**Product**
Standard-size digital servo for radio-controlled models: a small box that turns a horn to the angle its receiver asks for.

**Who needs it and why**
- We supply ready-built model cars and boats to a large hobby brand, which reviews its suppliers every year.
- The servo must drop into the mounts, horns and receivers that the brand already uses.
- Volume: 100,000 a year.

**Performance**
- 0.6 N m peak at 6 V, for up to 5 s at a time; 0.2 N m for lasting work.
- On 4.8 V, holds 5 kg at 10 mm radius.
- 422 deg/s running free at 6 V.
- 180 deg of travel from 1 to 2 ms pulses. Hard stops within 210 deg in all.
- No more than 2 deg of free play at the horn.
- Takes a 60 N side pull at the horn.
- Draws no more than 7.2 W at 6 V.

**Must fit**
- Panel cut-out 41 x 20.5 mm. The servo may be tilted in.
- Four open-ended mounting holes, 4.3 mm across, on 48.4 x 9.4 mm.
- Horn: 25-tooth spline, 5.9 mm across, at least 3 mm of it free; 2.6 mm thread-forming horn screw.
- Receiver: three-pole plug for 0.64 mm square pins at 2.54 mm pitch, 200 mm away from the servo.

**Size and mass**
- At most 62 mm long over the mounting ears.
- At most 30 mm below the mounting plane and 20 mm above it.
- At most 45 g.

**Environment**
- Dry outdoor use with dust. Waterproofing is not asked for.
- A tug on the lead must not reach its connections inside.

**Maker**
- A plastics moulder with a hand-assembly bench.
- Tools for hard plastic parts must open along one line, without side cores.
- The bench has hand presses, screwdrivers and soldering irons. Nothing may need adjusting after the case is closed.

The designer's answer:

**What the horn asks of the inside**

The peak torque is 0.6 N m, and 60 N at a 10 mm horn is the same load seen as a side pull. The cut-out leaves a case 40 x 20 mm, so 1.1 mm walls give a gear room 17.8 mm wide. That width decides most of what follows.

A brushed motor of 16 mm diameter and 15 mm length fits upright. It stalls at 5.4 mN m and 1.65 A on 6 V; the driver limits it to 1.32 A, or 4.3 mN m. At about 90% per mesh, four meshes pass 66%, so the ratio must be 0.6 / (0.0043 x 0.66) = 211.

**Four meshes, folded onto two pins**

Three meshes would lose less. But the last one needs a 0.65 module for its load, and the widest wheel that fits has 25 teeth and is 17.3 mm across. Against a 9-tooth pinion that gives 2.78:1. With 73% passed, the other two would each need about 8.3:1, or 75 teeth on a 9-tooth pinion. Even at 0.3 module that wheel is over 22 mm across, so three meshes don't fit.

The four are 9:51, 11:49, 9:27 and 9:25, together 210:1. Set in a row, their axes would span 9 + 9 + 9 + 11.05 = 38 mm, more than the inside length before any wheel has its radius. Since the first three centre distances are all 9.0 mm, the train folds. The first and third gears share a long pin, and the second stands on a short pin in line with the motor.

The motor's pinion is then directly below the short pin. A small tower on the gear deck covers the pinion, opens toward the first gear and carries the pin on its roof. The second gear sits over the tower like a hat. Its bore is 8.3 mm long, so 0.03 mm of play lets it tilt only 0.2 deg.

**Teeth in acetal**

Steel teeth would survive more abuse. The four moulded gears weigh about 3.7 g in acetal; in steel they would weigh 3.7 x 7.85 / 1.41 = 21 g and take the servo to about 54 g, past the limit. Acetal also runs on steel pins with only a film of grease.

At peak torque the last mesh carries 600 / 8.125 = 74 N. Over a 5.6 mm face and 0.65 module that is 20 MPa before tooth form and root notch are counted. The second and third meshes are sized to about the same figure, and the first to half of it. With form and notch, I estimate 69 to 81 MPa at the three hardest-worked roots, against 87 MPa that acetal bears briefly. One full arc forms each root to keep the notch mild. The motor pinion is brass, hobbed and pressed on a knurled shaft.

**Holding the output against the horn**

The horn pulls 14.25 mm above the middle of the lower support, and the supports are 10.3 mm apart. A 60 N pull puts 60 x 14.25 / 10.3 = 83 N on the upper support and 23 N on the lower. The single ball bearing, 6 x 10 x 2.5 mm, therefore goes at the top. With the tooth force added in the worst direction, it sees 100 N.

Below, the output's hub runs on a hollow 5.2 mm boss of the deck, braced by ribs to three walls. Its worst load is 88 N, about 6 MPa on the length that bears. Acetal yields at about 65 MPa, so that needs no second ball bearing; wear is to be tested.

The 5.9 mm spline passes through the 6 mm bearing, so the cover can be lowered over the finished train. At the spline's 5.4 mm root, with the horn screw's hole through it, 0.6 N m makes 20 MPa of shear.

**Knowing the angle, and stopping**

Sensing at the motor would be finer, but it forgets the horn's angle when power goes off. A potentiometer under the output reads the horn's shaft directly. It stands on the circuit board, centred by a ring under the deck, and its shaft rises through the hollow boss. Four ribs in the output gear grip only the shaft's tip, which leaves it free to tilt and slide.

A lug on the output wheel meets blocks in the top cover 95 deg either side of centre, inside the potentiometer's 220 deg. At peak torque the contact takes 600 / 6.1 = 98 N.

**A case of three mouldings**

All three are 30% glass-filled nylon, injection moulded. The upper seam lies on the mounting plane, where the case is largest. The walls lean in by half a degree or more from there, both up and down, so each tool opens in one line. The core that forms the tower's bore from below also shuts off its window.

Tongues 0.5 mm thick close both seams. The upper ones have 0.02 mm of play, because they place the bearing over the deck's boss. Four 2 x 30 mm screws pass up through the middle case and form their threads in the top cover, which also has the mounting tabs.

**Circuit and lead**

A 0.8 mm board lies across the motor's end cap, clamped between ribs of the middle case and posts of the bottom cover. Motor tags and potentiometer terminals are soldered straight into it, so no inner wiring is needed beyond the lead. A microcontroller compares pulse and wiper and drives a four-transistor bridge.

At 1.32 A the winding makes 1.32² x 3.64 = 6.3 W. If the 3.3 g rotor kept all of it, it would warm by about 4 K each second. After 10 s above 0.52 A, the controller falls back to 0.46 A until the motor has cooled.

Once it turns, the motor could draw 6 V x 1.32 A = 7.9 W. The controller therefore shortens the bridge's pulses to hold the supply current to 1.15 A. Peak torque at standstill needs about 1.1 A of that, for 6.3 W in the winding and 0.4 W in the bridge.

The three-wire ribbon leaves through a rubber grommet with its flange inside the wall. The ribbon is bonded into the grommet and has slack behind it, so a tug ends at the wall.

**Order of assembly and service**

1. Press the pinion on the motor; fit the motor from below and its two screws from above.
2. Fit the board with potentiometer and lead, solder the motor's tags and seat the grommet.
3. Slide the first gear under the edge of the tower's pin boss, then press in both pins.
4. Add the second gear. Centre the sensor with a 1.5 ms pulse, then add the output gear and the third gear, and grease them.
5. Press the bearing into the top cover and lower it on; add the bottom cover, four screws and the label.

Four screws open the gear room. The first gear can't be changed without drawing the long pin, and the board comes out with the motor still soldered to it, once the third and second gears and the motor's two screws are off.

**Check against the brief**

- Peak torque 0.6 N m: to be tested. 4.3 mN m x 210 x 66% gives 0.60, with nothing to spare, so it hangs on the gears' efficiency. Tooth roots are to be tested too.
- Peak for 5 s: the controller allows 10 s, but the torque sags a little. At 4 K each second the winding warms by 20 K in 5 s and gains 8% in resistance, so the hold on the supply current leaves it 1.29 A, or about 0.585 N m. As calculated that is a miss: the motor must give 3% more torque per ampere at the same resistance. Torque over the 5 s and winding temperature to be tested.
- Lasting 0.2 N m: needs about 0.45 A, under the 0.52 A threshold. Heating to be tested.
- 5 kg at 10 mm on 4.8 V: needs 0.49 N m; 0.54 is calculated cold. Heat uses up that margin within 10 s, when the controller falls back to 0.46 A, so the buyer must say how long a hold lasts. To be tested.
- Speed: to be tested. A motor wound for 14,800 rpm would give 14,800 / 210 rpm = 422 deg/s, with nothing to spare for drag in the gears. This one is wound for 17,000 rpm, which gives 486 deg/s before drag. The gears may take 13% of its stall torque, or 0.7 mN m, before the servo falls below 422.
- Travel: met, 180 deg by pulse and 190 between stops (limit 210). Running into a stop at full speed is to be tested, once the tooth load from the rotor's 0.04 J is worked out.
- Free play: estimated at 1.5 deg against 2. To be tested.
- Side pull 60 N: to be tested. The boss sees about 6 MPa; the spline's root sees 60 x 2.55 / 15 = 10 MPa of bending with the 20 MPa of shear, about 36 MPa together.
- Power: to be measured. The hold on the supply current allows 6 V x 1.15 A = 6.9 W, plus a few hundredths for the controller.
- Cut-out: met. The case is 40 x 20 mm at its largest. Tilted in lead first, it spans √(39.6² + 7²) = 40.2 mm from above the grommet to the opposite lower edge.
- Mounting holes, spline, horn screw and plug: met, with 4.3 mm holes on 48.4 x 9.4 mm, 25 teeth on 5.9 mm, a 2.1 mm pilot and 2.54 mm pitch; 3.6 mm of spline is free, against 3.
- Lead: met, about 250 mm from case to plug, against 200.
- Size: met, 55.6 mm over the tabs (limit 62), 25.5 mm below the plane (30) and 16.5 mm above (20).
- Mass: met, 37 g against 45.
- Dust: tongues and grommet close the joints, but nothing is sealed, and 0.2 mm stands open round the spline above an unshielded bearing. A shielded one, 3 mm wide, must go in, with its seat 0.5 mm deeper and the cover's ring 0.5 mm higher, which leaves 3.1 mm of spline free. To be tested.
- Lead tug: to be tested.
- Straight-opening tools and no adjustment after closing: met. All mouldings draw along one axis, and the sensor is centred in step 4, for which the bench needs a pulse source.
- Volume: not shown; bench time per servo is to be worked out.

Two more weak spots remain. There is no clutch, so a crash can strip the teeth. This stays open: the buyer must be asked whether the linkage has a servo saver; if not, the output needs a clutch. The bores, the hub and the upper tongues also need closer fits than ordinary moulding holds, so their cores must be lapped to suit the first shots.

design.py (build123d, millimetres) builds the pieces and their assembly, and ends with product, the parts list, where each made piece names the folder of its shop programs. Its other words: bodies: what moves as one, the first standing still; joins: how the copies of a body hold; joints: a tree, each at 0 in the pose drawn; flexible: thin and springy; stops: copies that meet at the end of a range; couples: gears, screws, belts and cables; cables: drawn only; order: each copy with the way it comes from, and how far; show: about six seconds of the product at work; in_place: wound, tied or threaded where it sits; yearly: how many are made in a year; spec: the ratings, loads, sizes and flows of such a product; drives: what moves each axis; tools: tool points with their payload. Part 1 of 2:

FILE: design.py
"""Standard-size digital servo: three-part case, four spur meshes, 25-tooth output."""
from math import acos, cos, hypot, pi, radians, sin, sqrt, tan

from build123d import *


# Case. Heights named _Z are measured from the upper seam, which is the mounting plane.
CASE_W, CASE_L, CASE_R = 20, 40, 0.7  # largest at the mounting plane; tilts lead first into the usual 41 x 20.5 cut-out
BOTTOM_H, MIDDLE_H = 3.2, 22.3
SEAM = BOTTOM_H + MIDDLE_H
WALL, GEAR_ROOM_WALL, FOOT_WALL, RIB_T = 1.2, 1.1, 1.05, 0.9
DRAFT = 0.5  # the case's upright walls lean in by this much, away from the mounting plane
BOTTOM_TAPER, BOTTOM_R, EDGE_BREAK, SEAM_BREAK = 2, 0.3, 0.3, 0.1
LIP_W, LIP_H, REBATE_H = 0.5, 0.6, 0.8  # tongues of the middle case
UPPER_LIP_PLAY, LOWER_LIP_PLAY = 0.02, 0.05  # the upper tongues set the bearing over the deck's boss
LEAD_IN, FINE_LEAD_IN, INNER_R = 0.3, 0.15, 0.4
SEAT_PLAY, CRUSH = 0.1, 0.08  # the bearing's seat is clear all round, but for ribs that are crushed; on the diameter
RUNNING_PLAY, HUB_PLAY, SLIP_PLAY = 0.03, 0.06, 0.01  # on the diameter; the steel is lapped to suit the first shots, so that bores hold 0.015 and hub and boss 0.03
FOOT_INSET = MIDDLE_H * tan(radians(DRAFT))
FOOT_ROOM = FOOT_INSET + FOOT_WALL

# Axes, along the centre line
OUTPUT_Y = 10
TRAVEL = 95  # each way from centre, up to the stops; the controller uses 90

# Gear train, motor first: module, pressure angle, pinion teeth, wheel teeth, pinion's profile shift, backlash, face width
MESHES = (
    (0.3, 20, 9, 51, 0.45, 0.05, 0.9),
    (0.3, 25, 11, 49, 0.25, 0.04, 1.9),
    (0.5, 25, 9, 27, 0.2, 0.05, 3.6),
    (0.65, 25, 9, 25, 0.2, 0.07, 5.6),
)
CENTRES = [module * (pinion + wheel) / 2 for module, _, pinion, wheel, *_ in MESHES]
RATIOS = [wheel / pinion for _, _, pinion, wheel, *_ in MESHES]
FACES = [mesh[-1] for mesh in MESHES]
LONG_PIN_Y = OUTPUT_Y - CENTRES[3]
MOTOR_Y = LONG_PIN_Y - CENTRES[0]
GEAR_GAP, END_PLAY = 0.25, 0.15
DECK_Z = -4  # top of the gear deck
GEAR_1_Z = DECK_Z + GEAR_GAP
GEAR_2_Z = GEAR_1_Z + FACES[0] + GEAR_GAP
GEAR_3_Z = GEAR_2_Z + FACES[1] + GEAR_GAP
WHEEL_TOP_Z = GEAR_3_Z + FACES[3]
TRAIN_TOP_Z = WHEEL_TOP_Z + GEAR_GAP + FACES[2]
PIN_D, LONG_PIN_L, SHORT_PIN_L, PIN_CHAMFER = 1.5, 15.8, 11.8, 0.1  # needle rollers, length h13
PIN_PRESS, PIN_SEAT_DEPTH = 0.01, 2.15  # pressed to the floor of their seats in the middle case
PIN_END_ROOM = 0.3  # over the pins in the cover's sockets, so that the cover seats on the seam
PIN_BOSS_D, LONG_PIN_BOSS_D, PIN_LEAD_IN = 3.4, 4, 0.2
GEAR_BORE = PIN_D + RUNNING_PLAY
HAT_D, HAT_T, HUB_D = 9.2, 1.1, 6  # gear 2 sits low over the tower like a hat, and runs on its pin from there up
DISH_D, DISH_DEPTH, DISH_DRAFT = 9.2, 1.3, 10  # cores out the wheel of gear 3; the cover's boss reaches down into it
GATE_1_R, GATE_2_R, GATE_3_R = 2.8, 4.9, 3.8  # the gates of gears 1 to 3 lie off their thrust faces and teeth
GATE_WELL_D, GATE_1_DEPTH, GATE_2_DEPTH, GATE_PAD_D = 1.6, 0.15, 0.5, 2.4  # wells sink the pips under the wheels; gear 3 has a pad in its dish
PIP_TRACK_DEPTH = 0.2  # the wheel of gear 1 is too thin for a deeper well, so the deck is relieved under it
MOTOR_SHAFT_D = 1
PINION_L, PINION_BORE, PINION_LEAD_IN, PINION_Z = 1.6, MOTOR_SHAFT_D, 0.1, -4.1

# Output gear
SPLINE_TEETH, SPLINE_D, SPLINE_ROOT_D, SPLINE_TIP_Z = 25, 5.9, 5.4, 16.5  # 25T standard servo spline
SPLINE_LAND, SPLINE_FLANK, SPLINE_CHAMFER = 0.15, 35, 0.2
HORN_HOLE_D, HORN_HOLE_DEPTH = 2.1, 7.5  # pilot for a 2.6 thread-forming horn screw
HORN_R = 10  # the radius at which a servo's pull is rated
NECK_D = 7.1  # shoulder for the bearing's inner ring
SKIRT = 1  # the wheel's teeth run on below the mesh, which braces them
OUTPUT_Z = GEAR_3_Z - SKIRT
HUB_BORE_DEPTH = 3.4  # runs and stands on the deck's boss
POCKET_INNER_D, POCKET_OUTER_D, POCKET_DEPTH, SPOKES = 7.8, 10.8, 4.4, 6
KEY_DEPTH, KEY_PLAY, KEY_RIB_D, KEY_RIB_PITCH = 5.4, 0.3, 0.8, 1.6  # slot for the potentiometer's shaft
KEY_NIP, KEY_RIB_START, KEY_REACH = 0.02, 1.8, 3.2  # the ribs nip only the shaft's tip, so that it can tilt and slide
LUG_W, LUG_H, LUG_REACH = 2.2, 2.8, 7  # stop lug
BEARING_BORE, BEARING_D, BEARING_W = 6, 10, 2.5  # MR106
BEARING_INNER_D, BEARING_LAND_D, BEARING_RIBS = 7.2, 8.8, 12
BEARING_Z = TRAIN_TOP_Z + 2 * END_PLAY

# Top cover
SHOULDER_Z, HOOD_Z, SWELL_Z, RING_Z, STEP_Z, RING_EDGE_R = 9, 11.5, 11, 12.6, 12.9, 0.2
HOOD_W, HOOD_FRONT_Y, HOOD_D, HOOD_R, HOOD_WAIST_R, HOOD_DRAFT = 17.7, -14.4, 19.7, 0.5, 1.5, 2
SWELL_D, RING_D, STEP_D, SHAFT_HOLE_D = 12.9, 13.3, 11.4, 6.3
DIMPLE_D, DIMPLE_Y, DIMPLE_DEPTH = 4.2, -0.5, 0.1
LABEL_W, LABEL_L, LABEL_R, LABEL_T, LABEL_Y = 15.8, 10.8, 1.3, 0.1, -7.7
LABEL_SEAT_W, LABEL_SEAT_L, LABEL_SEAT_DEPTH = 16.6, 11.4, 0.15
TAB_W, TAB_SPAN, TAB_T, TAB_R, TAB_EDGE_R = 19.6, 55.6, 2.5, 1.8, 0.2
MOUNT_X, MOUNT_Y, MOUNT_D, MOUNT_SLOT = 9.4, 48.4, 4.3, 2.4  # standard servo mounting pattern
TAB_RIB_T, TAB_RIB_H, TAB_RIB_L, TAB_RIB_DRAFT, TAB_RIB_R = 1.1, 1.9, 7.2, 8, 0.3
STOP_W, STOP_INNER_R, STOP_CORE_W, STOP_CORE_L, STOP_CORE_R = 3.6, 5.2, 1.4, 2, 7.3  # cored stop blocks

# Screws
SCREW_X, SCREW_Y = 7.6, 17.6
SCREW_D, SCREW_PITCH, SCREW_L, SCREW_HEAD_D, SCREW_HEAD_H = 2, 0.6, 30, 3, 1.3
PILOT_D, CHANNEL_D, RECESS_D, RECESS_DEPTH, BOSS_R = 1.7, 2.35, 3.2, 1.5, 1.85
CORNERS = [(sx * SCREW_X, sy * SCREW_Y) for sy in (-1, 1) for sx in (-1, 1)]

# Motor and its tower
MOTOR_D, MOTOR_L, MOTOR_CAP_L, MOTOR_BOSS_D, MOTOR_BOSS_H = 16, 15, 2, 5, 1.4
MOTOR_SHAFT_L, MOTOR_Z = 4.3, -6.7
KNURL_D = 1.07
MOTOR_SCREW_X, MOTOR_SCREW_D, MOTOR_SCREW_L, MOTOR_SCREW_HOLE, MOTOR_THREAD_L = 5.5, 1.6, 4, 1.8, 2.6
MOTOR_RECESS_D, MOTOR_RECESS_DEPTH = 3.4, 0.6  # keeps the screws' heads under gear 2
MOTOR_TAG_X, MOTOR_TAG_W, MOTOR_TAG_T, MOTOR_TAG_L = 5.8, 1.2, 0.3, 1.8
MOTOR_SEAT_D, MOTOR_PAD_D, MOTOR_EDGE_R, MOTOR_CAP_D = 7.4, 4.4, 0.7, 15.2
ARMATURE_D, ARMATURE_SETBACK, AIR_GAP = 8.7, 2.9, 0.2
TOWER_D, TOWER_BORE, TOWER_ROOF_Z, TOWER_TOP_Z = 6.3, 4.1, -2.2, 0.7
TOWER_WINDOW_R = 8.1  # about the long pin; clears the wheel of gear 1
LONG_PIN_Z, SHORT_PIN_Z = GEAR_1_Z - PIN_SEAT_DEPTH, TOWER_TOP_Z - PIN_SEAT_DEPTH
UNDER_DECK_Z = DECK_Z - WALL

# Potentiometer: it stands on the board on two legs, and a ring under the deck centres it
POT_D, POT_H, POT_SHAFT_D, POT_FLATS, POT_FLOOR = 13, 5.5, 3, 1.8, 2.5
POT_PLAY, POT_RING_H = 0.1, 2  # of the shaft in the body, and of the body in the ring and under the deck
POT_LEG_X, POT_LEG_T, POT_LEG_W, POT_FOOT_W = 5.3, 1.6, 5.6, 3
TERMINAL_D, TERMINAL_TAIL = 0.7, 1
POT_Z = UNDER_DECK_Z - POT_PLAY
DECK_BOSS_D, DECK_BOSS_BORE = 5.2, 3.4  # lower bearing of the output; this size where it enters the hub
DECK_BOSS_Z = OUTPUT_Z + HUB_BORE_DEPTH

# Board
BOARD_W, BOARD_FRONT_Y, BOARD_BACK_Y, BOARD_T, BOARD_R = 17.2, -18.5, 17.2, 0.8, 0.8
BOARD_NOTCH, BOARD_HOLE_D, TAG_HOLE_D, WIRE_HOLE_D = 2.7, 5.4, 1.5, 0.9
PAD_PITCH, LEAD_PAD_Y = 2, 11.4
LEDGE_X, LEDGE_Y, PARTITION_T = 7.6, 13.8, 1.3  # ribs that hold the board's edges
POST_W, POST_WEB_W, POST_NIP = 1, 1.5, 0.04  # in the bottom cover; they clamp the board on the ribs
PARTITION_Y = MOTOR_Y + (MOTOR_D + PARTITION_T) / 2 + GEAR_GAP
BOARD_Z = MOTOR_Z - MOTOR_L  # the face that lies on the motor's end cap

# Lead, grommet, plug and tie
WIRE_D = 1.5
LEAD_H, SLACK_H, SLACK_Y, SLACK_ANGLE = 5, 5.4, 14.4, 38  # the wires arch from the grommet down into their holes
GROMMET_W, GROMMET_H = 7.2, 2 * (LEAD_H - BOTTOM_H)  # neck
FLANGE_OVER, FLANGE_T, TAIL_L, TAIL_WALL, GROMMET_R = 0.9, 1.4, 2.5, 0.8, 0.9  # the flange lies between wall and board
GROMMET_SQUEEZE, GROMMET_GRIP = 0.5, 0.3  # by the case, and on the ribbon
GROMMET_NOTCH_W, GROMMET_NECK_L = GROMMET_W + 0.05, FOOT_WALL + 0.05
GROMMET_Y = CASE_L / 2 - FOOT_INSET
PLUG_L, PLUG_W, PLUG_T, PLUG_PITCH = 14, 7.9, 2.7, 2.54  # JR-type three-pole receiver plug
PLUG_BEVEL, PLUG_NOSE_L, PLUG_WAIST_L, PLUG_WAIST_DEPTH = 0.7, 5.8, 2.6, 0.35
PLUG_CELL, PLUG_END_WALL, PLUG_PIN_HOLE, LATCH_W = 1.9, 1, 1, 1.3
CONTACT_L, CONTACT_BORE, CRIMP_L = 12, 1.3, 3
CONTACT_X = PLUG_L - PLUG_END_WALL - CONTACT_L
PLUG_AT, PLUG_HEADING = (25.9, 24.4), 141
TIE_AT, TIE_HEADING = (36.1, 15.1), -46
TIE_W, TIE_T, TIE_CORE_D, TWIST_L, TIE_END_L = 3.2, 0.2, 0.6, 4.2, 5.2
TIE_ENDS = (-1, -0.4, -0.4, 10), (1, 0.9, -1, -25)  # side, spread, drop and roll of each end
STRANDS, TWIST_STEPS = 4, 9
LEAN = 17
HANK_W, HANK_T = STRANDS * WIRE_D + 0.4, (1 + 2 * cos(radians(LEAN))) * WIRE_D + 0.2  # inside the tie
HANK_H = 2 * TIE_T + HANK_T / 2
PLUG_H = (PLUG_W * cos(radians(LEAN)) + PLUG_T * sin(radians(LEAN))) / 2 - 0.05


def level(z):
    return Plane.XY.offset(z)


def peg(places, d, start, end, draft=DRAFT, mode=Mode.ADD):
    """Round bosses or holes, d across at the height start, narrowing toward the height end."""
    with Locations(*[Plane((x, y, start), z_dir=(0, 0, end - start)) for x, y in places]):
        length, low = abs(end - start), (Align.CENTER, Align.CENTER, Align.MIN)
        if draft:
            Cone(d / 2, d / 2 - length * tan(radians(draft)), length, align=low, mode=mode)
        else:
            Cylinder(d / 2, length, align=low, mode=mode)


def drafted(sketch, amount, angle=DRAFT, end_r=0.0, mode=Mode.ADD):
    """An extrusion along z whose sides lean in by the angle, away from the sketch; end_r rounds its far end."""
    for face in sketch.faces():
        start = Plane(face.center(), z_dir=(0, 0, amount))
        body = Solid.extrude(face, (0, 0, amount))
        body = body.draft([f for f in body.faces() if abs(f.normal_at().Z) < 0.5], start, angle)
        add(body.fillet(end_r, body.edges().group_by(Axis.Z)[-1 if amount > 0 else 0]) if end_r else body, mode=mode)


def rim(part, z, d):
    """The round edges of about that diameter at that height."""
    return [e for e in part.edges().filter_by(GeomType.CIRCLE) if abs(e.arc_center.Z - z) < 0.01 and abs(2 * e.radius - d) < 0.25]


def socket(places, d, start, end, draft=0, lead=LEAD_IN):
    """Holes with a lead-in chamfer at their mouth."""
    peg(places, d, start, end, draft, Mode.SUBTRACT)
    peg(places, d + 2 * lead, start, start + (1.5 if end > start else -1.5) * lead, 45, Mode.SUBTRACT)


def case_outline(z, grow=0.0):
    with BuildSketch(level(z)) as outline:
        RectangleRounded(CASE_W + 2 * grow, CASE_L + 2 * grow, max(CASE_R + grow, 0.4))
    return outline.sketch


def room_outline(z, grow, boss_r=BOSS_R):
    """The inside of the case, less the four corners that carry the screws."""
    with BuildSketch(level(z)) as outline:
        Rectangle(CASE_W + 2 * grow, CASE_L + 2 * grow)
        with GridLocations(2 * (SCREW_X + boss_r), 2 * (SCREW_Y + boss_r), 2, 2):
            RectangleRounded(4 * boss_r, 4 * boss_r, boss_r, mode=Mode.SUBTRACT)
        on_wall = [v for v in outline.vertices() if abs(v.X) > CASE_W / 2 + grow - 0.01 or abs(v.Y) > CASE_L / 2 + grow - 0.01]
        fillet(on_wall, INNER_R + 0.1)
    return outline.sketch


def lip_outline(z, inset, play=0.0, cable_gap=0.0):
    """The tongues along the four walls, between the screw corners, their inner faces at that inset; with play, their rebates."""
    width, free = LIP_W + 2 * play, 2 * (BOSS_R + 1 - play)
    with BuildSketch(level(z)) as outline:
        with GridLocations(CASE_W - 2 * inset + LIP_W, 0, 2, 1):
            Rectangle(width, 2 * SCREW_Y - free)
        with GridLocations(0, CASE_L - 2 * inset + LIP_W, 1, 2):
            Rectangle(2 * SCREW_X - free, width)
        if cable_gap:
            with Locations((0, CASE_L / 2)):
                Rectangle(cable_gap, cable_gap, mode=Mode.SUBTRACT)
    return outline.sketch


def hood_outline(z, inset=0.0):
    with BuildSketch(level(z)) as outline:
        with Locations((0, OUTPUT_Y)):
            Circle(HOOD_D / 2 - inset)
            Rectangle(HOOD_W - 2 * inset, OUTPUT_Y - HOOD_FRONT_Y - inset, align=(Align.CENTER, Align.MAX))
        fillet(outline.vertices().group_by(Axis.Y)[1], HOOD_WAIST_R + inset)
        fillet(outline.vertices().group_by(Axis.Y)[0], HOOD_R)
    return outline.sketch


def tip_radius(module, teeth, shift):
    return module * (teeth / 2 + 1 + shift)


def tooth_outline(z, module, pressure_angle, teeth, shift, thinning, phase):
    """Involute teeth; one arc, tangent to both flanks, forms each root. At phase 0 a tooth points to +y, at 0.5 a gap."""
    pressure = radians(pressure_angle)
    base, tip = module * teeth / 2 * cos(pressure), tip_radius(module, teeth, shift)
    root = tip - 2.25 * module

    def involute(angle):
        return tan(angle) - angle

    def half_angle(r):
        at_pitch = (pi / 2 + 2 * shift * tan(pressure) - thinning / module) / teeth
        return at_pitch + involute(pressure) - involute(acos(min(base / r, 1)))

    def polar(r, angle):
        return r * cos(angle), r * sin(angle)

    def root_arc(centre):
        """Radius of the circle in a gap that touches both flanks, and the radius on the gear at which it does."""
        gap = pi / teeth - half_angle(centre)
        roll = sqrt(max(centre**2 - base**2, 0)) - base * gap
        if roll > 0:
            return base * gap, hypot(base, roll)
        gap = pi / teeth - half_angle(base)
        return centre * sin(gap), centre * cos(gap)

    arc_r = 0
    for _ in range(30):
        arc_r, foot = root_arc(root + arc_r)
    start = max(base, foot)
    radii = [start + (tip - start) * (k / 4) ** 1.5 for k in range(5)]
    pitch = 2 * pi / teeth
    with BuildSketch(level(z)) as outline:
        with BuildLine():
            for n in range(teeth):
                middle = pi / 2 + (n + phase) * pitch
                for side in (-1, 1):
                    flank = [polar(r, middle + side * half_angle(r)) for r in radii]
                    Spline(flank)
                    if foot < start:
                        Line(polar(foot, middle + side * half_angle(foot)), flank[0])
                ThreePointArc([polar(tip, middle + side * half_angle(tip)) for side in (-1, 0, 1)])
                ThreePointArc(polar(foot, middle + half_angle(foot)), polar(root, middle + pitch / 2), polar(foot, middle + pitch - half_angle(foot)))
        make_face()
    return outline.sketch


def pinion_outline(z, mesh, phase=0.0):
    module, pressure_angle, teeth, _, shift, *_ = MESHES[mesh]
    return tooth_outline(z, module, pressure_angle, teeth, shift, 0, phase)


def wheel_outline(z, mesh, phase=0.0):
    module, pressure_angle, _, teeth, shift, backlash, _ = MESHES[mesh]
    return tooth_outline(z, module, pressure_angle, teeth, -shift, backlash, phase)


def make_top_cover():
    output = [(0, OUTPUT_Y)]
    roof, hood_roof = SHOULDER_Z - WALL, HOOD_Z - WALL
    with BuildPart() as cover:
        drafted(case_outline(0), SHOULDER_Z)
        chamfer(cover.edges().group_by(Axis.Z)[-1], EDGE_BREAK)

        # Mounting tabs with open-ended holes, and a rib on each
        with BuildSketch(mode=Mode.PRIVATE) as tabs:
            RectangleRounded(TAB_W, TAB_SPAN, TAB_R)
            with GridLocations(MOUNT_X, MOUNT_Y, 2, 2):
                Circle(MOUNT_D / 2, mode=Mode.SUBTRACT)
            with GridLocations(MOUNT_X, TAB_SPAN, 2, 2):
                Rectangle(MOUNT_SLOT, TAB_SPAN - MOUNT_Y, mode=Mode.SUBTRACT)
        drafted(tabs.sketch, TAB_T, end_r=TAB_EDGE_R)
        for end in (-1, 1):
            for y, height in (CASE_L / 2 - 0.2, TAB_RIB_H), (CASE_L / 2 + TAB_RIB_L, 0.05):
                with BuildSketch(Plane.XZ.offset(end * y)) as rib:
                    with Locations((0, TAB_T / 2)):
                        foot = TAB_RIB_T + TAB_T * tan(radians(TAB_RIB_DRAFT))
                        Trapezoid(foot, TAB_T / 2 + height, 90 - TAB_RIB_DRAFT, align=(Align.CENTER, Align.MIN))
                    fillet(rib.vertices().group_by(Axis.Y)[-1], TAB_RIB_R)
            loft()

        # Gear hood, the swelling over gear 2, and the stepped ring round the shaft
        drafted(hood_outline(SHOULDER_Z - 2 * EDGE_BREAK), HOOD_Z - SHOULDER_Z + 2 * EDGE_BREAK, HOOD_DRAFT)
        fillet(cover.edges().group_by(Axis.Z)[-1], EDGE_BREAK)
        peg([(0, MOTOR_Y)], SWELL_D, SHOULDER_Z, SWELL_Z, HOOD_DRAFT)
        peg(output, RING_D, HOOD_Z, RING_Z, HOOD_DRAFT)
        fillet(rim(cover, RING_Z, RING_D), RING_EDGE_R)
        peg(output, STEP_D, RING_Z, STEP_Z, HOOD_DRAFT)
        with BuildSketch(level(HOOD_Z)):
            with Locations((0, LABEL_Y)):
                RectangleRounded(LABEL_SEAT_W, LABEL_SEAT_L, EDGE_BREAK)
        extrude(amount=-LABEL_SEAT_DEPTH, mode=Mode.SUBTRACT)
        peg([(0, DIMPLE_Y)], DIMPLE_D, HOOD_Z, HOOD_Z - DIMPLE_DEPTH, HOOD_DRAFT, Mode.SUBTRACT)
        skin = cover.part

        # Gear room and rebates
        drafted(room_outline(0, -GEAR_ROOM_WALL), roof, end_r=INNER_R, mode=Mode.SUBTRACT)
        drafted(hood_outline(roof - INNER_R, WALL), hood_roof - roof + INNER_R, HOOD_DRAFT, INNER_R, mode=Mode.SUBTRACT)
        peg([(0, MOTOR_Y)], SWELL_D - 2 * WALL, roof, SWELL_Z - WALL, HOOD_DRAFT, Mode.SUBTRACT)
        extrude(lip_outline(0, GEAR_ROOM_WALL, UPPER_LIP_PLAY), REBATE_H, mode=Mode.SUBTRACT)

        # Blocks that the output's lug meets, tied to wall and roof
        with BuildSketch(level(WHEEL_TOP_Z + GEAR_GAP), mode=Mode.PRIVATE) as stops:
            with Locations(Location((0, OUTPUT_Y), TRAVEL)):
                with Locations((-LUG_W / 2, STOP_INNER_R)):
                    Rectangle(STOP_W, (CASE_W - WALL) / 2 - STOP_INNER_R, align=(Align.MAX, Align.MIN))
                with Locations((-(LUG_W + STOP_W) / 2, STOP_CORE_R)):
                    RectangleRounded(STOP_CORE_W, STOP_CORE_L, INNER_R, mode=Mode.SUBTRACT)
            mirror(about=Plane.YZ)
        drafted(stops.sketch, hood_roof - WHEEL_TOP_Z - GEAR_GAP, -DRAFT)
        add(skin, mode=Mode.INTERSECT)

        # Press seat for the MR106 bearing; its shoulder is relieved over the inner ring
        peg(output, BEARING_D + 2 * WALL + 2 * LEAD_IN, hood_roof, BEARING_Z, HOOD_DRAFT)
        with BuildSketch(level(BEARING_Z)):
            with Locations(*output):
                Circle((BEARING_D + SEAT_PLAY) / 2)
                RegularPolygon((BEARING_D - CRUSH) / 2, BEARING_RIBS, major_radius=False, mode=Mode.INTERSECT)  # crush ribs
        extrude(amount=BEARING_W, mode=Mode.SUBTRACT)
        peg(output, BEARING_D + 2 * LEAD_IN, BEARING_Z, BEARING_Z + 2 * LEAD_IN, 45, Mode.SUBTRACT)
        peg(output, BEARING_LAND_D, BEARING_Z, BEARING_Z + BEARING_W + GEAR_GAP, 0, Mode.SUBTRACT)
        peg(output, SHAFT_HOLE_D, BEARING_Z, STEP_Z, 0, Mode.SUBTRACT)

        # Push-fit sockets for the pins, whose bosses leave the gears their end play, and screw pilots
        for y, boss_d, gear_top, pin_top in (
            (LONG_PIN_Y, LONG_PIN_BOSS_D, TRAIN_TOP_Z - DISH_DEPTH, LONG_PIN_Z + LONG_PIN_L),
            (MOTOR_Y, PIN_BOSS_D, TRAIN_TOP_Z, SHORT_PIN_Z + SHORT_PIN_L),
        ):
            peg([(0, y)], boss_d, hood_roof, gear_top + END_PLAY, HOOD_DRAFT)
            socket([(0, y)], PIN_D, gear_top + END_PLAY, pin_top + PIN_END_ROOM, lead=PIN_LEAD_IN)
        socket(CORNERS, PILOT_D, 0, roof - 0.3, DRAFT)
    return cover.part


def make_middle_case():
    output, motor, long_pin = [(0, OUTPUT_Y)], [(0, MOTOR_Y)], [(0, LONG_PIN_Y)]
    motor_screws = [(side * MOTOR_SCREW_X, MOTOR_Y) for side in (-1, 1)]
    with BuildPart() as case:
        drafted(case_outline(0), -MIDDLE_H)
        chamfer(case.edges().group_by(Axis.Z)[-1] + case.edges().group_by(Axis.Z)[0], SEAM_BREAK)

        # Rooms below and above the deck, and the tongues
        drafted(room_outline(-MIDDLE_H, -FOOT_ROOM), MIDDLE_H + UNDER_DECK_Z, end_r=INNER_R, mode=Mode.SUBTRACT)
        drafted(room_outline(0, -GEAR_ROOM_WALL), DECK_Z, end_r=INNER_R, mode=Mode.SUBTRACT)
        extrude(lip_outline(0, GEAR_ROOM_WALL), LIP_H)
        chamfer(case.edges().group_by(Axis.Z)[-1], FINE_LEAD_IN)
        extrude(lip_outline(-MIDDLE_H, FOOT_ROOM, cable_gap=GROMMET_W + 4 * FLANGE_OVER), -LIP_H)

        # Partition and side ribs; the board lies on their ends
        with BuildSketch(level(UNDER_DECK_Z), mode=Mode.PRIVATE) as ribs:
            with Locations((0, PARTITION_Y)):
                Rectangle(CASE_W - WALL, PARTITION_T)
            with GridLocations(2 * LEDGE_X + POST_WEB_W, 0, 2, 1):
                with Locations((0, LEDGE_Y)):
                    Rectangle(POST_WEB_W, PARTITION_T)
        drafted(ribs.sketch, BOARD_Z - UNDER_DECK_Z)

        # Ring that centres the potentiometer
        peg(output, POT_D + POT_PLAY + 2 * WALL, UNDER_DECK_Z, UNDER_DECK_Z - POT_RING_H)
        socket(output, POT_D + POT_PLAY, UNDER_DECK_Z - POT_RING_H, UNDER_DECK_Z)

        # Motor seat with its pilot bore, and the pad under the long pin
        peg(motor, MOTOR_SEAT_D, UNDER_DECK_Z, MOTOR_Z, HOOD_DRAFT)
        peg(motor_screws, MOTOR_PAD_D, UNDER_DECK_Z, MOTOR_Z, HOOD_DRAFT)
        peg(long_pin, LONG_PIN_BOSS_D, UNDER_DECK_Z, MOTOR_Z, HOOD_DRAFT)
        socket(motor, MOTOR_BOSS_D + RUNNING_PLAY, MOTOR_Z, MOTOR_Z + MOTOR_BOSS_H + END_PLAY)
        peg(motor_screws, MOTOR_SCREW_HOLE, MOTOR_Z, DECK_Z, 0, Mode.SUBTRACT)
        peg(motor_screws, MOTOR_RECESS_D, DECK_Z, DECK_Z - MOTOR_RECESS_DEPTH, mode=Mode.SUBTRACT)

        # Tower over the pinion, open toward gear 1, with the press seat for the short pin
        with BuildSketch(level(DECK_Z), mode=Mode.PRIVATE) as tower:
            with Locations(*motor):
                Circle(TOWER_D / 2)
            with Locations(*long_pin):
                Circle(TOWER_WINDOW_R, mode=Mode.SUBTRACT)
        drafted(tower.sketch, TOWER_ROOF_Z + WALL - DECK_Z)
        peg(motor, PIN_BOSS_D, TOWER_ROOF_Z, TOWER_TOP_Z)
        peg(motor, TOWER_BORE, MOTOR_Z, TOWER_ROOF_Z, mode=Mode.SUBTRACT)
        socket(motor, PIN_D - PIN_PRESS, TOWER_TOP_Z, SHORT_PIN_Z, lead=FINE_LEAD_IN)

        # Thrust face under gear 1, with the press seat for the long pin
        peg(long_pin, PIN_BOSS_D, DECK_Z, GEAR_1_Z, HOOD_DRAFT)
        socket(long_pin, PIN_D - PIN_PRESS, GEAR_1_Z, LONG_PIN_Z, lead=FINE_LEAD_IN)

        # Track in the deck that clears the gate's pip under gear 1
        with BuildSketch(level(DECK_Z), mode=Mode.PRIVATE) as track:
            with Locations(*long_pin):
                Circle(GATE_1_R + GATE_WELL_D / 2)
                Circle(GATE_1_R - GATE_WELL_D / 2, mode=Mode.SUBTRACT)
        drafted(track.sketch, -PIP_TRACK_DEPTH, DISH_DRAFT, mode=Mode.SUBTRACT)

        # Braced boss that the output runs on; it has the same draft as the hub's bore
        peg(output, DECK_BOSS_D + 2 * (OUTPUT_Z - DECK_Z) * tan(radians(DRAFT)), DECK_Z, DECK_BOSS_Z)
        chamfer(rim(case, DECK_BOSS_Z, DECK_BOSS_D), LEAD_IN)
        fillet(rim(case, DECK_Z, DECK_BOSS_D), GEAR_GAP)
        with BuildSketch(level(DECK_Z), mode=Mode.PRIVATE) as brace:
            with Locations(*output):
                Rectangle(CASE_W - GEAR_ROOM_WALL, WALL)
                Rectangle(WALL, (CASE_L - GEAR_ROOM_WALL) / 2 - OUTPUT_Y, align=(Align.CENTER, Align.MIN))
        drafted(brace.sketch, OUTPUT_Z - GEAR_GAP - DECK_Z)
        socket(output, DECK_BOSS_BORE, UNDER_DECK_Z, DECK_BOSS_Z, DRAFT)

        # Screw channels, cored from both ends, and the grommet's notch
        for end in (0, -MIDDLE_H):
            peg(CORNERS, CHANNEL_D, end, -MIDDLE_H / 2, mode=Mode.SUBTRACT)
        with BuildSketch(level(-MIDDLE_H), mode=Mode.PRIVATE) as notch:
            with Locations((0, CASE_L / 2)):
                Rectangle(GROMMET_NOTCH_W, 3 * WALL)
        drafted(notch.sketch, GROMMET_H, mode=Mode.SUBTRACT)
    return case.part


def make_bottom_cover():
    board_h = SEAM + BOARD_Z - BOARD_T
    with BuildPart() as cover:
        drafted(case_outline(BOTTOM_H, -FOOT_INSET), -BOTTOM_H, BOTTOM_TAPER)
        fillet(cover.edges().group_by(Axis.Z)[0], BOTTOM_R)

        # Tray and rebates
        drafted(room_outline(BOTTOM_H, -FOOT_ROOM, RECESS_D / 2 + RIB_T), WALL - BOTTOM_H, end_r=INNER_R, mode=Mode.SUBTRACT)
        extrude(lip_outline(BOTTOM_H, FOOT_ROOM, LOWER_LIP_PLAY, GROMMET_W + 4 * FLANGE_OVER), -REBATE_H, mode=Mode.SUBTRACT)

        # Posts that clamp the board against the middle case's ribs
        for width, top in (POST_W, board_h + POST_NIP), (POST_WEB_W, BOTTOM_H - REBATE_H):
            with BuildSketch(level(WALL), mode=Mode.PRIVATE) as posts:
                with GridLocations(2 * LEDGE_X + width, 0, 2, 1):
                    with Locations((0, LEDGE_Y), (0, PARTITION_Y)):
                        Rectangle(width, WALL)
            drafted(posts.sketch, top - WALL)

        # Recessed screw holes
        peg(CORNERS, RECESS_D, 0, RECESS_DEPTH, mode=Mode.SUBTRACT)
        peg(CORNERS, SCREW_D + 0.2, RECESS_DEPTH, BOTTOM_H, 0, Mode.SUBTRACT)
    return cover.part


def make_output_gear():
    axis = [(0, 0)]
    wheel, journal = WHEEL_TOP_Z - OUTPUT_Z, BEARING_Z - END_PLAY - OUTPUT_Z
    spline_foot, tip = BEARING_Z + BEARING_W + END_PLAY - OUTPUT_Z, SPLINE_TIP_Z - OUTPUT_Z
    with BuildPart() as gear:
        # Spline
        with BuildSketch(level(spline_foot)):
            Circle(SPLINE_ROOT_D / 2)
            with PolarLocations(0, SPLINE_TEETH):
                foot, crest = SPLINE_ROOT_D / 2 - 0.05, SPLINE_D / 2
                flank = SPLINE_LAND / 2 + (crest - foot) * tan(radians(SPLINE_FLANK))
                Polygon((foot, -flank), (crest, -SPLINE_LAND / 2), (crest, SPLINE_LAND / 2), (foot, flank), align=None)
        extrude(amount=tip - spline_foot)
        peg(axis, SPLINE_D + 2 * (tip - spline_foot - SPLINE_CHAMFER), spline_foot, tip, 45, Mode.INTERSECT)

        # Wheel, neck, stop lug, and the journal that slips into the bearing
        extrude(wheel_outline(0, 3), wheel)
        peg(axis, NECK_D, wheel, journal, 1)
        fillet(rim(gear, wheel, NECK_D), INNER_R)
        peg(axis, BEARING_BORE - SLIP_PLAY, journal, spline_foot - LEAD_IN, 0)
        peg(axis, BEARING_BORE - SLIP_PLAY, spline_foot - LEAD_IN, spline_foot, 5)
        with BuildSketch(level(wheel), mode=Mode.PRIVATE) as lug:
            Rectangle(LUG_W, LUG_REACH, align=(Align.CENTER, Align.MIN))
        drafted(lug.sketch, LUG_H)

        # Pockets between the spokes
        with BuildSketch(mode=Mode.PRIVATE) as pockets:
            Circle(POCKET_OUTER_D / 2)
            Circle(POCKET_INNER_D / 2, mode=Mode.SUBTRACT)
            with PolarLocations(POCKET_OUTER_D / 2, SPOKES, 90):
                Rectangle(POCKET_OUTER_D - POCKET_INNER_D / 2, RIB_T, mode=Mode.SUBTRACT)
            fillet(pockets.vertices(), INNER_R + 0.1)
        drafted(pockets.sketch, POCKET_DEPTH, 1, INNER_R, mode=Mode.SUBTRACT)

        # Bore for the deck's boss, and the slot whose four ribs drive the potentiometer by its flats
        socket(axis, DECK_BOSS_D + HUB_PLAY, 0, HUB_BORE_DEPTH, DRAFT)
        rib_start, slot_end = HUB_BORE_DEPTH + KEY_RIB_START, HUB_BORE_DEPTH + KEY_DEPTH
        with BuildSketch(level(HUB_BORE_DEPTH), mode=Mode.PRIVATE) as slot:
            Circle(POT_SHAFT_D / 2 + KEY_PLAY)
            Rectangle(POT_FLATS + KEY_PLAY, 2 * POT_SHAFT_D, mode=Mode.INTERSECT)
        drafted(slot.sketch, KEY_DEPTH, mode=Mode.SUBTRACT)
        ribs = [(x * (POT_FLATS - KEY_NIP + KEY_RIB_D) / 2, y * KEY_RIB_PITCH / 2) for x in (-1, 1) for y in (-1, 1)]
        peg(ribs, KEY_RIB_D, rib_start, slot_end, 0)
        peg(ribs, KEY_RIB_D, rib_start, rib_start - 2 * LEAD_IN, 20)  # lead-in

        socket(axis, HORN_HOLE_D + 0.1, tip, tip - HORN_HOLE_DEPTH, DRAFT, lead=FINE_LEAD_IN)
    return gear.part


def make_gear_1():
    length = GEAR_3_Z - GEAR_1_Z
    with BuildPart() as gear:
        extrude(wheel_outline(0, 0), FACES[0])
        extrude(pinion_outline(FACES[0], 1), length - FACES[0])
        peg([(GATE_1_R, 0)], GATE_WELL_D, 0, GATE_1_DEPTH, DISH_DRAFT, Mode.SUBTRACT)
        socket([(0, 0)], GEAR_BORE, length, 0, lead=FINE_LEAD_IN)
    return gear.part


def make_gear_2():
    hat, hub, length = TOWER_TOP_Z + HAT_T - GEAR_2_Z, WHEEL_TOP_Z - GEAR_GAP - GEAR_2_Z, TRAIN_TOP_Z - GEAR_2_Z
    with BuildPart() as gear:
        extrude(wheel_outline(0, 1), FACES[1])
        peg([(0, 0)], HAT_D, FACES[1], hat, 1)
        peg([(0, 0)], HUB_D, hat, hub, 1)
        extrude(pinion_outline(hub, 2), length - hub)
        socket([(0, 0)], HAT_D - 2 * HAT_T, 0, hat - HAT_T, 1)
        fillet(rim(gear, FACES[1], HAT_D) + rim(gear, hat, HUB_D) + rim(gear, hat - HAT_T, HAT_D - 2 * HAT_T), GEAR_GAP)
        fillet(rim(gear, hat, HAT_D), INNER_R)
        peg([(GATE_2_R, 0)], GATE_WELL_D, 0, GATE_2_DEPTH, DISH_DRAFT, Mode.SUBTRACT)
        socket([(0, 0)], GEAR_BORE, hat - HAT_T, length, lead=FINE_LEAD_IN)
    return gear.part


def make_gear_3():
    length = TRAIN_TOP_Z - GEAR_3_Z
    with BuildPart() as gear:
        extrude(pinion_outline(0, 3), length - FACES[2])
        extrude(wheel_outline(length - FACES[2], 2), FACES[2])
        peg([(0, 0)], DISH_D, length, length - DISH_DEPTH, DISH_DRAFT, Mode.SUBTRACT)
        fillet(gear.faces().filter_by(Plane.XY).group_by(Axis.Z)[-2].edges(), INNER_R)
        peg([(GATE_3_R, 0)], GATE_PAD_D, length - DISH_DEPTH, length, DISH_DRAFT)
        socket([(0, 0)], GEAR_BORE, 0, length, lead=FINE_LEAD_IN)
    return gear.part


def make_motor_pinion():
    with BuildPart() as pinion:
        extrude(pinion_outline(0, 0), PINION_L)
        socket([(0, 0)], PINION_BORE, 0, PINION_L, lead=PINION_LEAD_IN)
    return pinion.part


def make_label():
    with BuildPart() as label:
        with BuildSketch():
            RectangleRounded(LABEL_W, LABEL_L, LABEL_R)
        extrude(amount=LABEL_T)
    return label.part


def make_grommet():
    """The ribbon runs along y; y = 0 is the case's outer face, beyond which only the tail stands out."""
    ribbon = 3 * WIRE_D
    with BuildPart() as grommet:
        with BuildSketch(Plane.XZ):
            Rectangle(GROMMET_W, GROMMET_H + GROMMET_SQUEEZE)
        extrude(amount=GROMMET_NECK_L)
        with BuildSketch(Plane.XZ.offset(GROMMET_NECK_L)):
            RectangleRounded(GROMMET_W + 2 * FLANGE_OVER, GROMMET_H + 2 * FLANGE_OVER, GROMMET_R)
        extrude(amount=FLANGE_T)
        with BuildSketch(Plane.XZ):
            RectangleRounded(GROMMET_W - SEAM_BREAK, GROMMET_H, GROMMET_R)
        with BuildSketch(Plane.XZ.offset(-TAIL_L)):
            RectangleRounded(ribbon + 2 * TAIL_WALL, WIRE_D + 2 * TAIL_WALL, GROMMET_R)
        loft()
        with BuildSketch(Plane.XZ):
            SlotOverall(ribbon - GROMMET_GRIP, WIRE_D - GROMMET_GRIP)
        extrude(amount=FLANGE_T + TAIL_L, both=True, mode=Mode.SUBTRACT)
    return grommet.part


# The board lies parts side down, so its x runs against the servo's.
LEAD_PADS = [(k * PAD_PITCH, LEAD_PAD_Y) for k in (-1, 0, 1)]
POT_PADS = [(-POT_LEG_X, OUTPUT_Y + k * PAD_PITCH) for k in (-1, 0, 1)]
MOTOR_PADS = [(side * MOTOR_TAG_X, MOTOR_Y) for side in (-1, 1)]


def make_board():
    with BuildPart() as board:
        with BuildSketch() as outline:
            with Locations((0, BOARD_FRONT_Y)):
                Rectangle(BOARD_W, BOARD_BACK_Y - BOARD_FRONT_Y, align=(Align.CENTER, Align.MIN))
            with Locations(*CORNERS):
                Rectangle(2 * BOARD_NOTCH, 2 * BOARD_NOTCH, mode=Mode.SUBTRACT)
            fillet(outline.vertices(), BOARD_R)
        extrude(amount=BOARD_T)
        for places, d in ([(0, MOTOR_Y)], BOARD_HOLE_D), (MOTOR_PADS, TAG_HOLE_D), (LEAD_PADS + POT_PADS, WIRE_HOLE_D):
            peg([(-x, y) for x, y in places], d, 0, BOARD_T, 0, Mode.SUBTRACT)
    return board.part


def make_motor():
    axis = [(0, 0)]
    with BuildPart() as motor:
        peg(axis, MOTOR_D, 0, MOTOR_CAP_L - MOTOR_L, 0)
        fillet(motor.edges().group_by(Axis.Z)[-1], MOTOR_EDGE_R)
        peg(axis, MOTOR_CAP_D, MOTOR_CAP_L - MOTOR_L, -MOTOR_L, 0)  # end cap
        peg(axis, MOTOR_BOSS_D, -MOTOR_L - MOTOR_BOSS_H, MOTOR_BOSS_H, 0)  # bearing bosses
        chamfer(motor.edges().group_by(Axis.Z)[-1] + motor.edges().group_by(Axis.Z)[0], LEAD_IN)
        with BuildSketch(level(-MOTOR_L)):
            with GridLocations(2 * MOTOR_TAG_X, 0, 2, 1):
                Rectangle(MOTOR_TAG_T, MOTOR_TAG_W)
        extrude(amount=-MOTOR_TAG_L)
        peg(axis, MOTOR_SHAFT_D + 0.04, MOTOR_BOSS_H, -MOTOR_L - 1, 0, Mode.SUBTRACT)
        peg(axis, ARMATURE_D + 2 * AIR_GAP, AIR_GAP - ARMATURE_SETBACK, ARMATURE_SETBACK - AIR_GAP - MOTOR_L, 0, Mode.SUBTRACT)
        peg([(side * MOTOR_SCREW_X, 0) for side in (-1, 1)], MOTOR_SCREW_D, 0, -MOTOR_THREAD_L, 0, Mode.SUBTRACT)
    return motor.part


def make_motor_rotor():
    with BuildPart() as rotor:
        peg([(0, 0)], MOTOR_SHAFT_D, -MOTOR_L - 0.9, MOTOR_SHAFT_L, 0)
        chamfer(rotor.edges().group_by(Axis.Z)[-1], PIN_CHAMFER / 2)
        peg([(0, 0)], ARMATURE_D, -ARMATURE_SETBACK, ARMATURE_SETBACK - MOTOR_L, 0)
        peg([(0, 0)], KNURL_D, PINION_Z - MOTOR_Z, PINION_Z - MOTOR_Z + PINION_L, 0)
    return rotor.part


def make_potentiometer():
    with BuildPart() as pot:
        peg([(0, 0)], POT_D, 0, -POT_H, 0)
        chamfer(pot.edges().group_by(Axis.Z)[-1], LEAD_IN)
        with BuildSketch(level(-POT_H)):
            for side, width in (-1, POT_LEG_W), (1, POT_FOOT_W):
                with Locations((side * POT_LEG_X, 0)):
                    Rectangle(POT_LEG_T, width)
            Circle(POT_D / 2, mode=Mode.INTERSECT)
        extrude(amount=BOARD_Z - POT_Z + POT_H)  # legs; the wide one carries the terminals
        peg([(x, y - OUTPUT_Y) for x, y in POT_PADS], TERMINAL_D, BOARD_Z - POT_Z, BOARD_Z - POT_Z - BOARD_T - TERMINAL_TAIL, 0)
        peg([(0, 0)], POT_SHAFT_D + POT_PLAY, 0, POT_FLOOR - POT_H, 0, Mode.SUBTRACT)
    return pot.part


def make_potentiometer_shaft():
    shoulder = DECK_BOSS_Z - GEAR_GAP - POT_Z
    with BuildPart() as shaft:
        peg([(0, 0)], POT_SHAFT_D, POT_FLOOR + POT_PLAY - POT_H, shoulder, 0)
        with BuildSketch(level(shoulder)):
            Circle(POT_SHAFT_D / 2)
            Rectangle(POT_FLATS, 2 * POT_SHAFT_D, mode=Mode.INTERSECT)
        extrude(amount=GEAR_GAP + KEY_REACH)
        chamfer(shaft.edges().group_by(Axis.Z)[-1], LEAD_IN)
    return shaft.part


def make_bearing_inner():
    with BuildPart() as ring:
        peg([(0, 0)], BEARING_INNER_D, 0, BEARING_W, 0)
        peg([(0, 0)], BEARING_BORE, 0, BEARING_W, 0, Mode.SUBTRACT)
        chamfer(ring.edges().filter_by(GeomType.CIRCLE).sort_by(SortBy.RADIUS)[:2], 0.1)
    return ring.part


def make_bearing_outer():
    with BuildPart() as ring:
        peg([(0, 0)], BEARING_D, 0, BEARING_W, 0)
        chamfer(ring.edges().filter_by(GeomType.CIRCLE), 0.15)
        for face, floor in (0, LEAD_IN), (BEARING_W, BEARING_W - LEAD_IN):  # cage and balls stand back
            peg([(0, 0)], BEARING_LAND_D, face, floor, 0, Mode.SUBTRACT)
        peg([(0, 0)], BEARING_INNER_D + 0.1, 0, BEARING_W, 0, Mode.SUBTRACT)
    return ring.part


def make_pin(length):
    with BuildPart() as pin:
        peg([(0, 0)], PIN_D, 0, length, 0)
        chamfer(pin.edges().filter_by(GeomType.CIRCLE), PIN_CHAMFER)
    return pin.part


def make_screw(d, length, head_d, head_h, point):
    """Pan head with a cross recess; the head bears on z = 0."""
    with BuildPart() as screw:
        peg([(0, 0)], head_d, 0, head_h, 0)
        fillet(screw.edges().group_by(Axis.Z)[-1], head_h / 2)
        peg([(0, 0)], d, 0, point - length, 0)
        peg([(0, 0)], d, point - length, -length, 35)
        with BuildSketch(Plane.XZ, Plane.YZ):
            Polygon((-0.15 * d, 0.2), (0.15 * d, 0.2), (0.5 * d, head_h), (-0.5 * d, head_h), align=None)
        extrude(amount=0.11 * d, both=True, mode=Mode.SUBTRACT)
    return screw.part


def make_plug_housing():
    """Wires enter at x = 0; the poles lie above each other."""
    waist = PLUG_L - PLUG_NOSE_L - PLUG_WAIST_L
    with BuildPart() as plug:
        with BuildSketch(Plane.YZ):
            RectangleRounded(PLUG_T, PLUG_W, 0.2)
        extrude(amount=waist)
        with BuildSketch(Plane.YZ.offset(waist)):
            Rectangle(PLUG_T - 0.2, PLUG_W - 2 * PLUG_WAIST_DEPTH)
        extrude(amount=PLUG_WAIST_L)
        with BuildSketch(Plane.YZ.offset(PLUG_L)) as nose:
            Rectangle(PLUG_T, PLUG_W)
            chamfer(nose.vertices().group_by(Axis.X)[-1], PLUG_BEVEL)  # keys the plug
        extrude(amount=-PLUG_NOSE_L)
        with BuildSketch(Plane.YZ):
            with GridLocations(0, PLUG_PITCH, 1, 3):
                Rectangle(PLUG_CELL, PLUG_CELL)
        extrude(amount=PLUG_L - PLUG_END_WALL, mode=Mode.SUBTRACT)
        with BuildSketch(Plane.YZ.offset(PLUG_L)):
            with GridLocations(0, PLUG_PITCH, 1, 3):
                Rectangle(PLUG_PIN_HOLE, PLUG_PIN_HOLE)  # for 0.64 square pins
        extrude(amount=-PLUG_END_WALL, mode=Mode.SUBTRACT)
        with Locations((waist + PLUG_WAIST_L, -PLUG_T / 2, 0)):  # latch windows
            with Locations(*[(0, 0, k * PLUG_PITCH) for k in (-1, 0, 1)]):
                Box(2 * PLUG_WAIST_L, PLUG_T - PLUG_CELL + 0.2, LATCH_W, mode=Mode.SUBTRACT)
    return plug.part


def make_plug_contact():
    with BuildPart() as contact:
        with BuildSketch(Plane.YZ):
            Circle(PLUG_CELL / 2 - 0.05)
            Circle(WIRE_D / 2, mode=Mode.SUBTRACT)
        extrude(amount=CRIMP_L)
        with BuildSketch(Plane.YZ.offset(CRIMP_L)):
            Rectangle(PLUG_CELL - 0.1, PLUG_CELL - 0.1)
        extrude(amount=CONTACT_L - CRIMP_L)
        with BuildSketch(Plane.YZ.offset(CONTACT_L)):
            Rectangle(CONTACT_BORE, CONTACT_BORE)
        extrude(amount=CRIMP_L + 1 - CONTACT_L, mode=Mode.SUBTRACT)
    return contact.part


def hank_outline(grow):
    with BuildSketch(Plane.YZ) as outline:
        wide, high = HANK_W / 2 + grow, HANK_T / 2 + grow
        Polygon(*[(y * wide + z * high * tan(radians(LEAN)), z * high) for y, z in ((-1, -1), (1, -1), (1, 1), (-1, 1))], align=None)
        fillet(outline.vertices(), WIRE_D / 2 + grow)
    return outline.sketch


def make_twist_tie():
    """A band round the hank, which runs along x; its twisted ends point to -y."""
    knot = Plane((0.4, -HANK_W / 2 + 0.4, 0.4), x_dir=(1, 0, 0), z_dir=(0, -1, 0))
    with BuildPart() as tie:
        extrude(hank_outline(TIE_T), TIE_W / 2, both=True)
        extrude(hank_outline(2 * TIE_T), TIE_CORE_D / 2, both=True)  # the wire in the foil
        for turn in range(TWIST_STEPS + 1):  # the twist
            with BuildSketch(knot.offset(turn * TWIST_L / TWIST_STEPS)):
                Rectangle((3.4 if turn else 4.4) * TIE_CORE_D, 1.8 * TIE_CORE_D, rotation=turn * 360 / TWIST_STEPS)
        loft(ruled=True)
        for side, spread, drop, roll in TIE_ENDS:
            with BuildSketch(knot.offset(TWIST_L)):
                with Locations((side * 0.8 * TIE_CORE_D, 0)):
                    Rectangle(1.4 * TIE_CORE_D, TIE_CORE_D)
            with BuildSketch(knot.offset(TWIST_L + TIE_END_L)):
                with Locations((spread, drop)):
                    Rectangle(0.6 * TIE_W, TIE_T, rotation=roll)
            loft()
        extrude(hank_outline(0), TIE_W, both=True, mode=Mode.SUBTRACT)
    return tie.part


def ahead(point, heading, along, left=0.0):
    a = radians(heading)
    return point[0] + along * cos(a) - left * sin(a), point[1] + along * sin(a) + left * cos(a)


def through_tie(strand, way):
    left = (strand - (STRANDS - 1) / 2) * WIRE_D
    return [(*ahead(TIE_AT, TIE_HEADING, side * way * TIE_W / 2, left), TIE_HEADING + (way < 0) * 180) for side in (-1, 1)]


# The hank's middle wire, as x, y and heading: out through the tie, back, out again, and back to the plug
HANK = [
    (8.6, 33.2, -6), (18, 27.2, -42), (26.4, 20.4, -38), *through_tie(0, 1), (43.8, 1.9, -52), (51.8, -4.9, -24), (58, -2.8, 85), (54.4, 3.7, 135), (44.5, 10.8, 142),
    *through_tie(3, -1), (28.4, 30.2, 120), (22.7, 38.4, 145), (17.3, 37.3, -110), (22.3, 29.9, -41), (28.4, 24.3, -45),
    *through_tie(2, 1), (43.6, 9.6, -38), (53.3, 2.6, -45), (56.5, -2.6, -95), (52.4, -3.5, 156), (45, 2.9, 128), *through_tie(1, -1),
]
TWIST_AT = 1.9, 30.6, 3.6, 52  # x, y, z and heading where the ribbon turns from flat to upright

def lead_wire(k):
    """One wire of the ribbon from its pad to its contact: k is 1 for signal, 0 for plus, -1 for ground."""
    def station(x, y, z, heading, across, roll, pitch=WIRE_D, climb=0):
        at = ahead((x, y), across, 0, k * pitch * cos(radians(roll)))
        return ["case", [*at, z + k * pitch * sin(radians(roll))], [*ahead((0, 0), heading, cos(radians(climb))), sin(radians(climb))]]

    over_hole = SEAM + BOARD_Z + WIRE_D / 2 * cos(radians(SLACK_ANGLE))
    flat = [station(0, LEAD_PAD_Y, over_hole, 90, 90, 0, PAD_PITCH, SLACK_ANGLE), station(0, SLACK_Y, SLACK_H, 90, 90, 0, (PAD_PITCH + WIRE_D) / 2)]
    flat += [station(0, GROMMET_Y + y, LEAD_H, 90, 90, 0) for y in (-GROMMET_NECK_L - FLANGE_T, TAIL_L)]
    twist = [station(*TWIST_AT, TWIST_AT[-1], 60)]
    hank = [station(x, y, HANK_H, heading, TIE_HEADING, 90 - LEAN) for x, y, heading in HANK]
    plug = [station(*ahead(PLUG_AT, PLUG_HEADING, x), PLUG_H, PLUG_HEADING, PLUG_HEADING, 90 + LEAN, PLUG_PITCH) for x in (0, CONTACT_X + CRIMP_L)]
    return flat + twist + hank + plug


if __name__ == "__main__":
    case_screw = make_screw(SCREW_D, SCREW_L, SCREW_HEAD_D, SCREW_HEAD_H, 0.8)
    motor_screw = make_screw(MOTOR_SCREW_D, MOTOR_SCREW_L, 2 * MOTOR_SCREW_D, SCREW_HEAD_H, 0.2)
    contact = make_plug_contact()
    plug_place = Location((*PLUG_AT, PLUG_H), (0, 0, PLUG_HEADING)) * Rotation(LEAN, 0, 0)
    assembly = Compound(children=[
        Location((0, 0, SEAM)) * make_middle_case(),  # Middle case-1
        Location((0, 0, SEAM)) * make_top_cover(),  # Top cover-1
        Location((0, 0, 0)) * make_bottom_cover(),  # Bottom cover-1
        Location((0, LABEL_Y, SEAM + HOOD_Z - LABEL_SEAT_DEPTH)) * make_label(),  # Label-1
        Location((0, OUTPUT_Y, SEAM + OUTPUT_Z)) * make_output_gear(),  # Output gear-1
        Location((0, LONG_PIN_Y, SEAM + GEAR_3_Z)) * make_gear_3(),  # Third gear-1
        Location((0, MOTOR_Y, SEAM + GEAR_2_Z)) * make_gear_2(),  # Second gear-1
        Location((0, LONG_PIN_Y, SEAM + GEAR_1_Z)) * make_gear_1(),  # First gear-1
        Location((0, MOTOR_Y, SEAM + PINION_Z)) * make_motor_pinion(),  # Motor pinion-1
        Location((0, LONG_PIN_Y, SEAM + LONG_PIN_Z)) * make_pin(LONG_PIN_L),  # Long pin-1
        Location((0, MOTOR_Y, SEAM + SHORT_PIN_Z)) * make_pin(SHORT_PIN_L),  # Short pin-1
        Location((0, OUTPUT_Y, SEAM + BEARING_Z)) * make_bearing_inner(),  # Bearing inner ring-1
        Location((0, OUTPUT_Y, SEAM + BEARING_Z)) * make_bearing_outer(),  # Bearing outer ring-1
        Location((0, MOTOR_Y, SEAM + MOTOR_Z)) * make_motor(),  # Motor-1
        Location((0, MOTOR_Y, SEAM + MOTOR_Z)) * make_motor_rotor(),  # Motor rotor-1
        *[Location((side * MOTOR_SCREW_X, MOTOR_Y, SEAM + DECK_Z - MOTOR_RECESS_DEPTH)) * motor_screw for side in (-1, 1)],  # Motor screw
        Location((0, OUTPUT_Y, SEAM + POT_Z)) * make_potentiometer(),  # Potentiometer-1
        Location((0, OUTPUT_Y, SEAM + POT_Z)) * make_potentiometer_shaft(),  # Potentiometer shaft-1
        Location((0, 0, SEAM + BOARD_Z), (0, 180, 0)) * make_board(),  # Control board-1
        Location((0, GROMMET_Y, LEAD_H)) * make_grommet(),  # Grommet-1
        *[Location((x, y, RECESS_DEPTH), (180, 0, 0)) * case_screw for x, y in CORNERS],  # Case screw
        plug_place * make_plug_housing(),  # Plug housing-1
        *[plug_place * Location((CONTACT_X, 0, k * PLUG_PITCH)) * contact for k in (-1, 0, 1)],  # Plug contact
        Location((*TIE_AT, HANK_H), (0, 0, TIE_HEADING)) * make_twist_tie(),  # Twist tie-1
    ])

MOTOR = "brushed DC motor 16 x 15, 6 V, 17000 rpm, stall 5.4 mN m at 1.65 A, knurled 1.0 shaft"
POT = "servo potentiometer 13 mm on board legs, 5k linear, 220 deg, 3 mm shaft with two flats"
BEARING = "ball bearing MR106, 6 x 10 x 2.5"
PLUG = "servo plug, JR type, 3 poles at 2.54 mm, crimp sockets, 6 V 3 A"
UP, DOWN = [0, 0, 1], [0, 0, -1]


def hinge(name, y, **more):
    return {"name": name, "type": "hinge", "on": "case", "moves": name, "at": [0, y, SEAM + WHEEL_TOP_Z], "axis": UP, **more}


def forming_thread(length):
    return [{"male": True, "d": SCREW_D, "pitch": -SCREW_PITCH, "from": [0, 0, 0], "to": [0, 0, -length]}]


product = {
    "name": "Standard digital RC servo",
    "yearly": 100000,
    "pieces": {
        "Top cover": {"folder": "top_cover", "material": "PA6-GF30", "finish": "#2a2a29 plastic"},
        "Middle case": {"folder": "middle_case", "material": "PA6-GF30", "finish": "#2a2a29 plastic"},
        "Bottom cover": {"folder": "bottom_cover", "material": "PA6-GF30", "finish": "#2a2a29 plastic"},
        "Label": {"folder": "label", "material": "PET", "finish": "#060606 plastic"},
        "Output gear": {"folder": "output_gear", "material": "acetal (POM)", "finish": "white plastic"},
        "Third gear": {"folder": "third_gear", "material": "acetal (POM)", "finish": "white plastic"},
        "Second gear": {"folder": "second_gear", "material": "acetal (POM)", "finish": "white plastic"},
        "First gear": {"folder": "first_gear", "material": "acetal (POM)", "finish": "white plastic"},
        "Motor pinion": {"folder": "motor_pinion", "material": "brass C360", "finish": "brass"},
        "Grommet": {"folder": "grommet", "material": "rubber NBR", "finish": "black rubber"},
        "Control board": {"folder": "control_board", "material": "FR4", "finish": "green plastic"},
        "Long pin": {"bought": "needle roller 1.5 x 15.8, steel, flat ends, grade G2 0/-0.002, length h13", "material": "hardened steel, 60 HRC", "finish": "ground steel", "grams": 0.22},
        "Short pin": {"bought": "needle roller 1.5 x 11.8, steel, flat ends, grade G2 0/-0.002, length h13", "material": "hardened steel, 60 HRC", "finish": "ground steel", "grams": 0.17},
        "Bearing inner ring": {"bought": BEARING, "material": "bearing steel 100Cr6", "finish": "ground steel", "grams": 0.2},
        "Bearing outer ring": {"bought": BEARING, "material": "bearing steel 100Cr6", "finish": "ground steel", "grams": 0.4},
        "Motor": {"bought": MOTOR, "material": "steel", "finish": "zinc steel", "grams": 9.9,
                  "threads": [{"male": False, "d": MOTOR_SCREW_D, "pitch": 0.35, "from": [side * MOTOR_SCREW_X, 0, 0], "to": [side * MOTOR_SCREW_X, 0, -MOTOR_THREAD_L]} for side in (-1, 1)]},
        "Motor rotor": {"bought": MOTOR, "material": "steel", "finish": "steel", "grams": 3.3},
        "Motor screw": {"bought": "ISO7045 M1.6x4"},  # with a thread-locking patch, which the standard name lacks
        "Potentiometer": {"bought": POT, "material": "PBT-GF30", "finish": "black plastic", "grams": 1.4},
        "Potentiometer shaft": {"bought": POT, "material": "brass", "finish": "brass", "grams": 0.7},
        "Case screw": {"bought": "thread-forming pan-head screw for plastics 2 x 30, cross recess", "material": "steel", "finish": "nickel", "grams": 0.65, "threads": forming_thread(SCREW_L)},
        "Plug housing": {"bought": PLUG, "material": "PA6", "finish": "black plastic", "grams": 0.2},
        "Plug contact": {"bought": PLUG, "material": "phosphor bronze", "finish": "gold", "grams": 0.07},
        "Twist tie": {"bought": "foil twist tie, gold, wire core", "material": "steel wire in foil", "finish": "gold", "grams": 0.1, "flexible": True},
    },
    "bodies": {
        "case": ["Middle case-1"],
        "output": ["Output gear-1", "Bearing inner ring-1", "Potentiometer shaft-1"],
        "third gear": ["Third gear-1"],
        "second gear": ["Second gear-1"],
        "first gear": ["First gear-1"],
        "rotor": ["Motor rotor-1", "Motor pinion-1"],
    },
    # The pinion sits on a knurl; the bearing and the pins are pressed against a shoulder or floor, and shut in at the other end
    "joins": [
        ["Motor pinion-1", "Motor rotor-1", "press"],
        ["Bearing outer ring-1", "Top cover-1", "press"],
        ["Long pin-1", "Middle case-1", "press"],
        ["Short pin-1", "Middle case-1", "press"],
        ["Potentiometer shaft-1", "Output gear-1", "press"],
        ["Control board-1", "Motor-1", "solder"],
        ["Potentiometer-1", "Control board-1", "solder"],
        ["Label-1", "Top cover-1", "glue"],  # its own adhesive
    ],
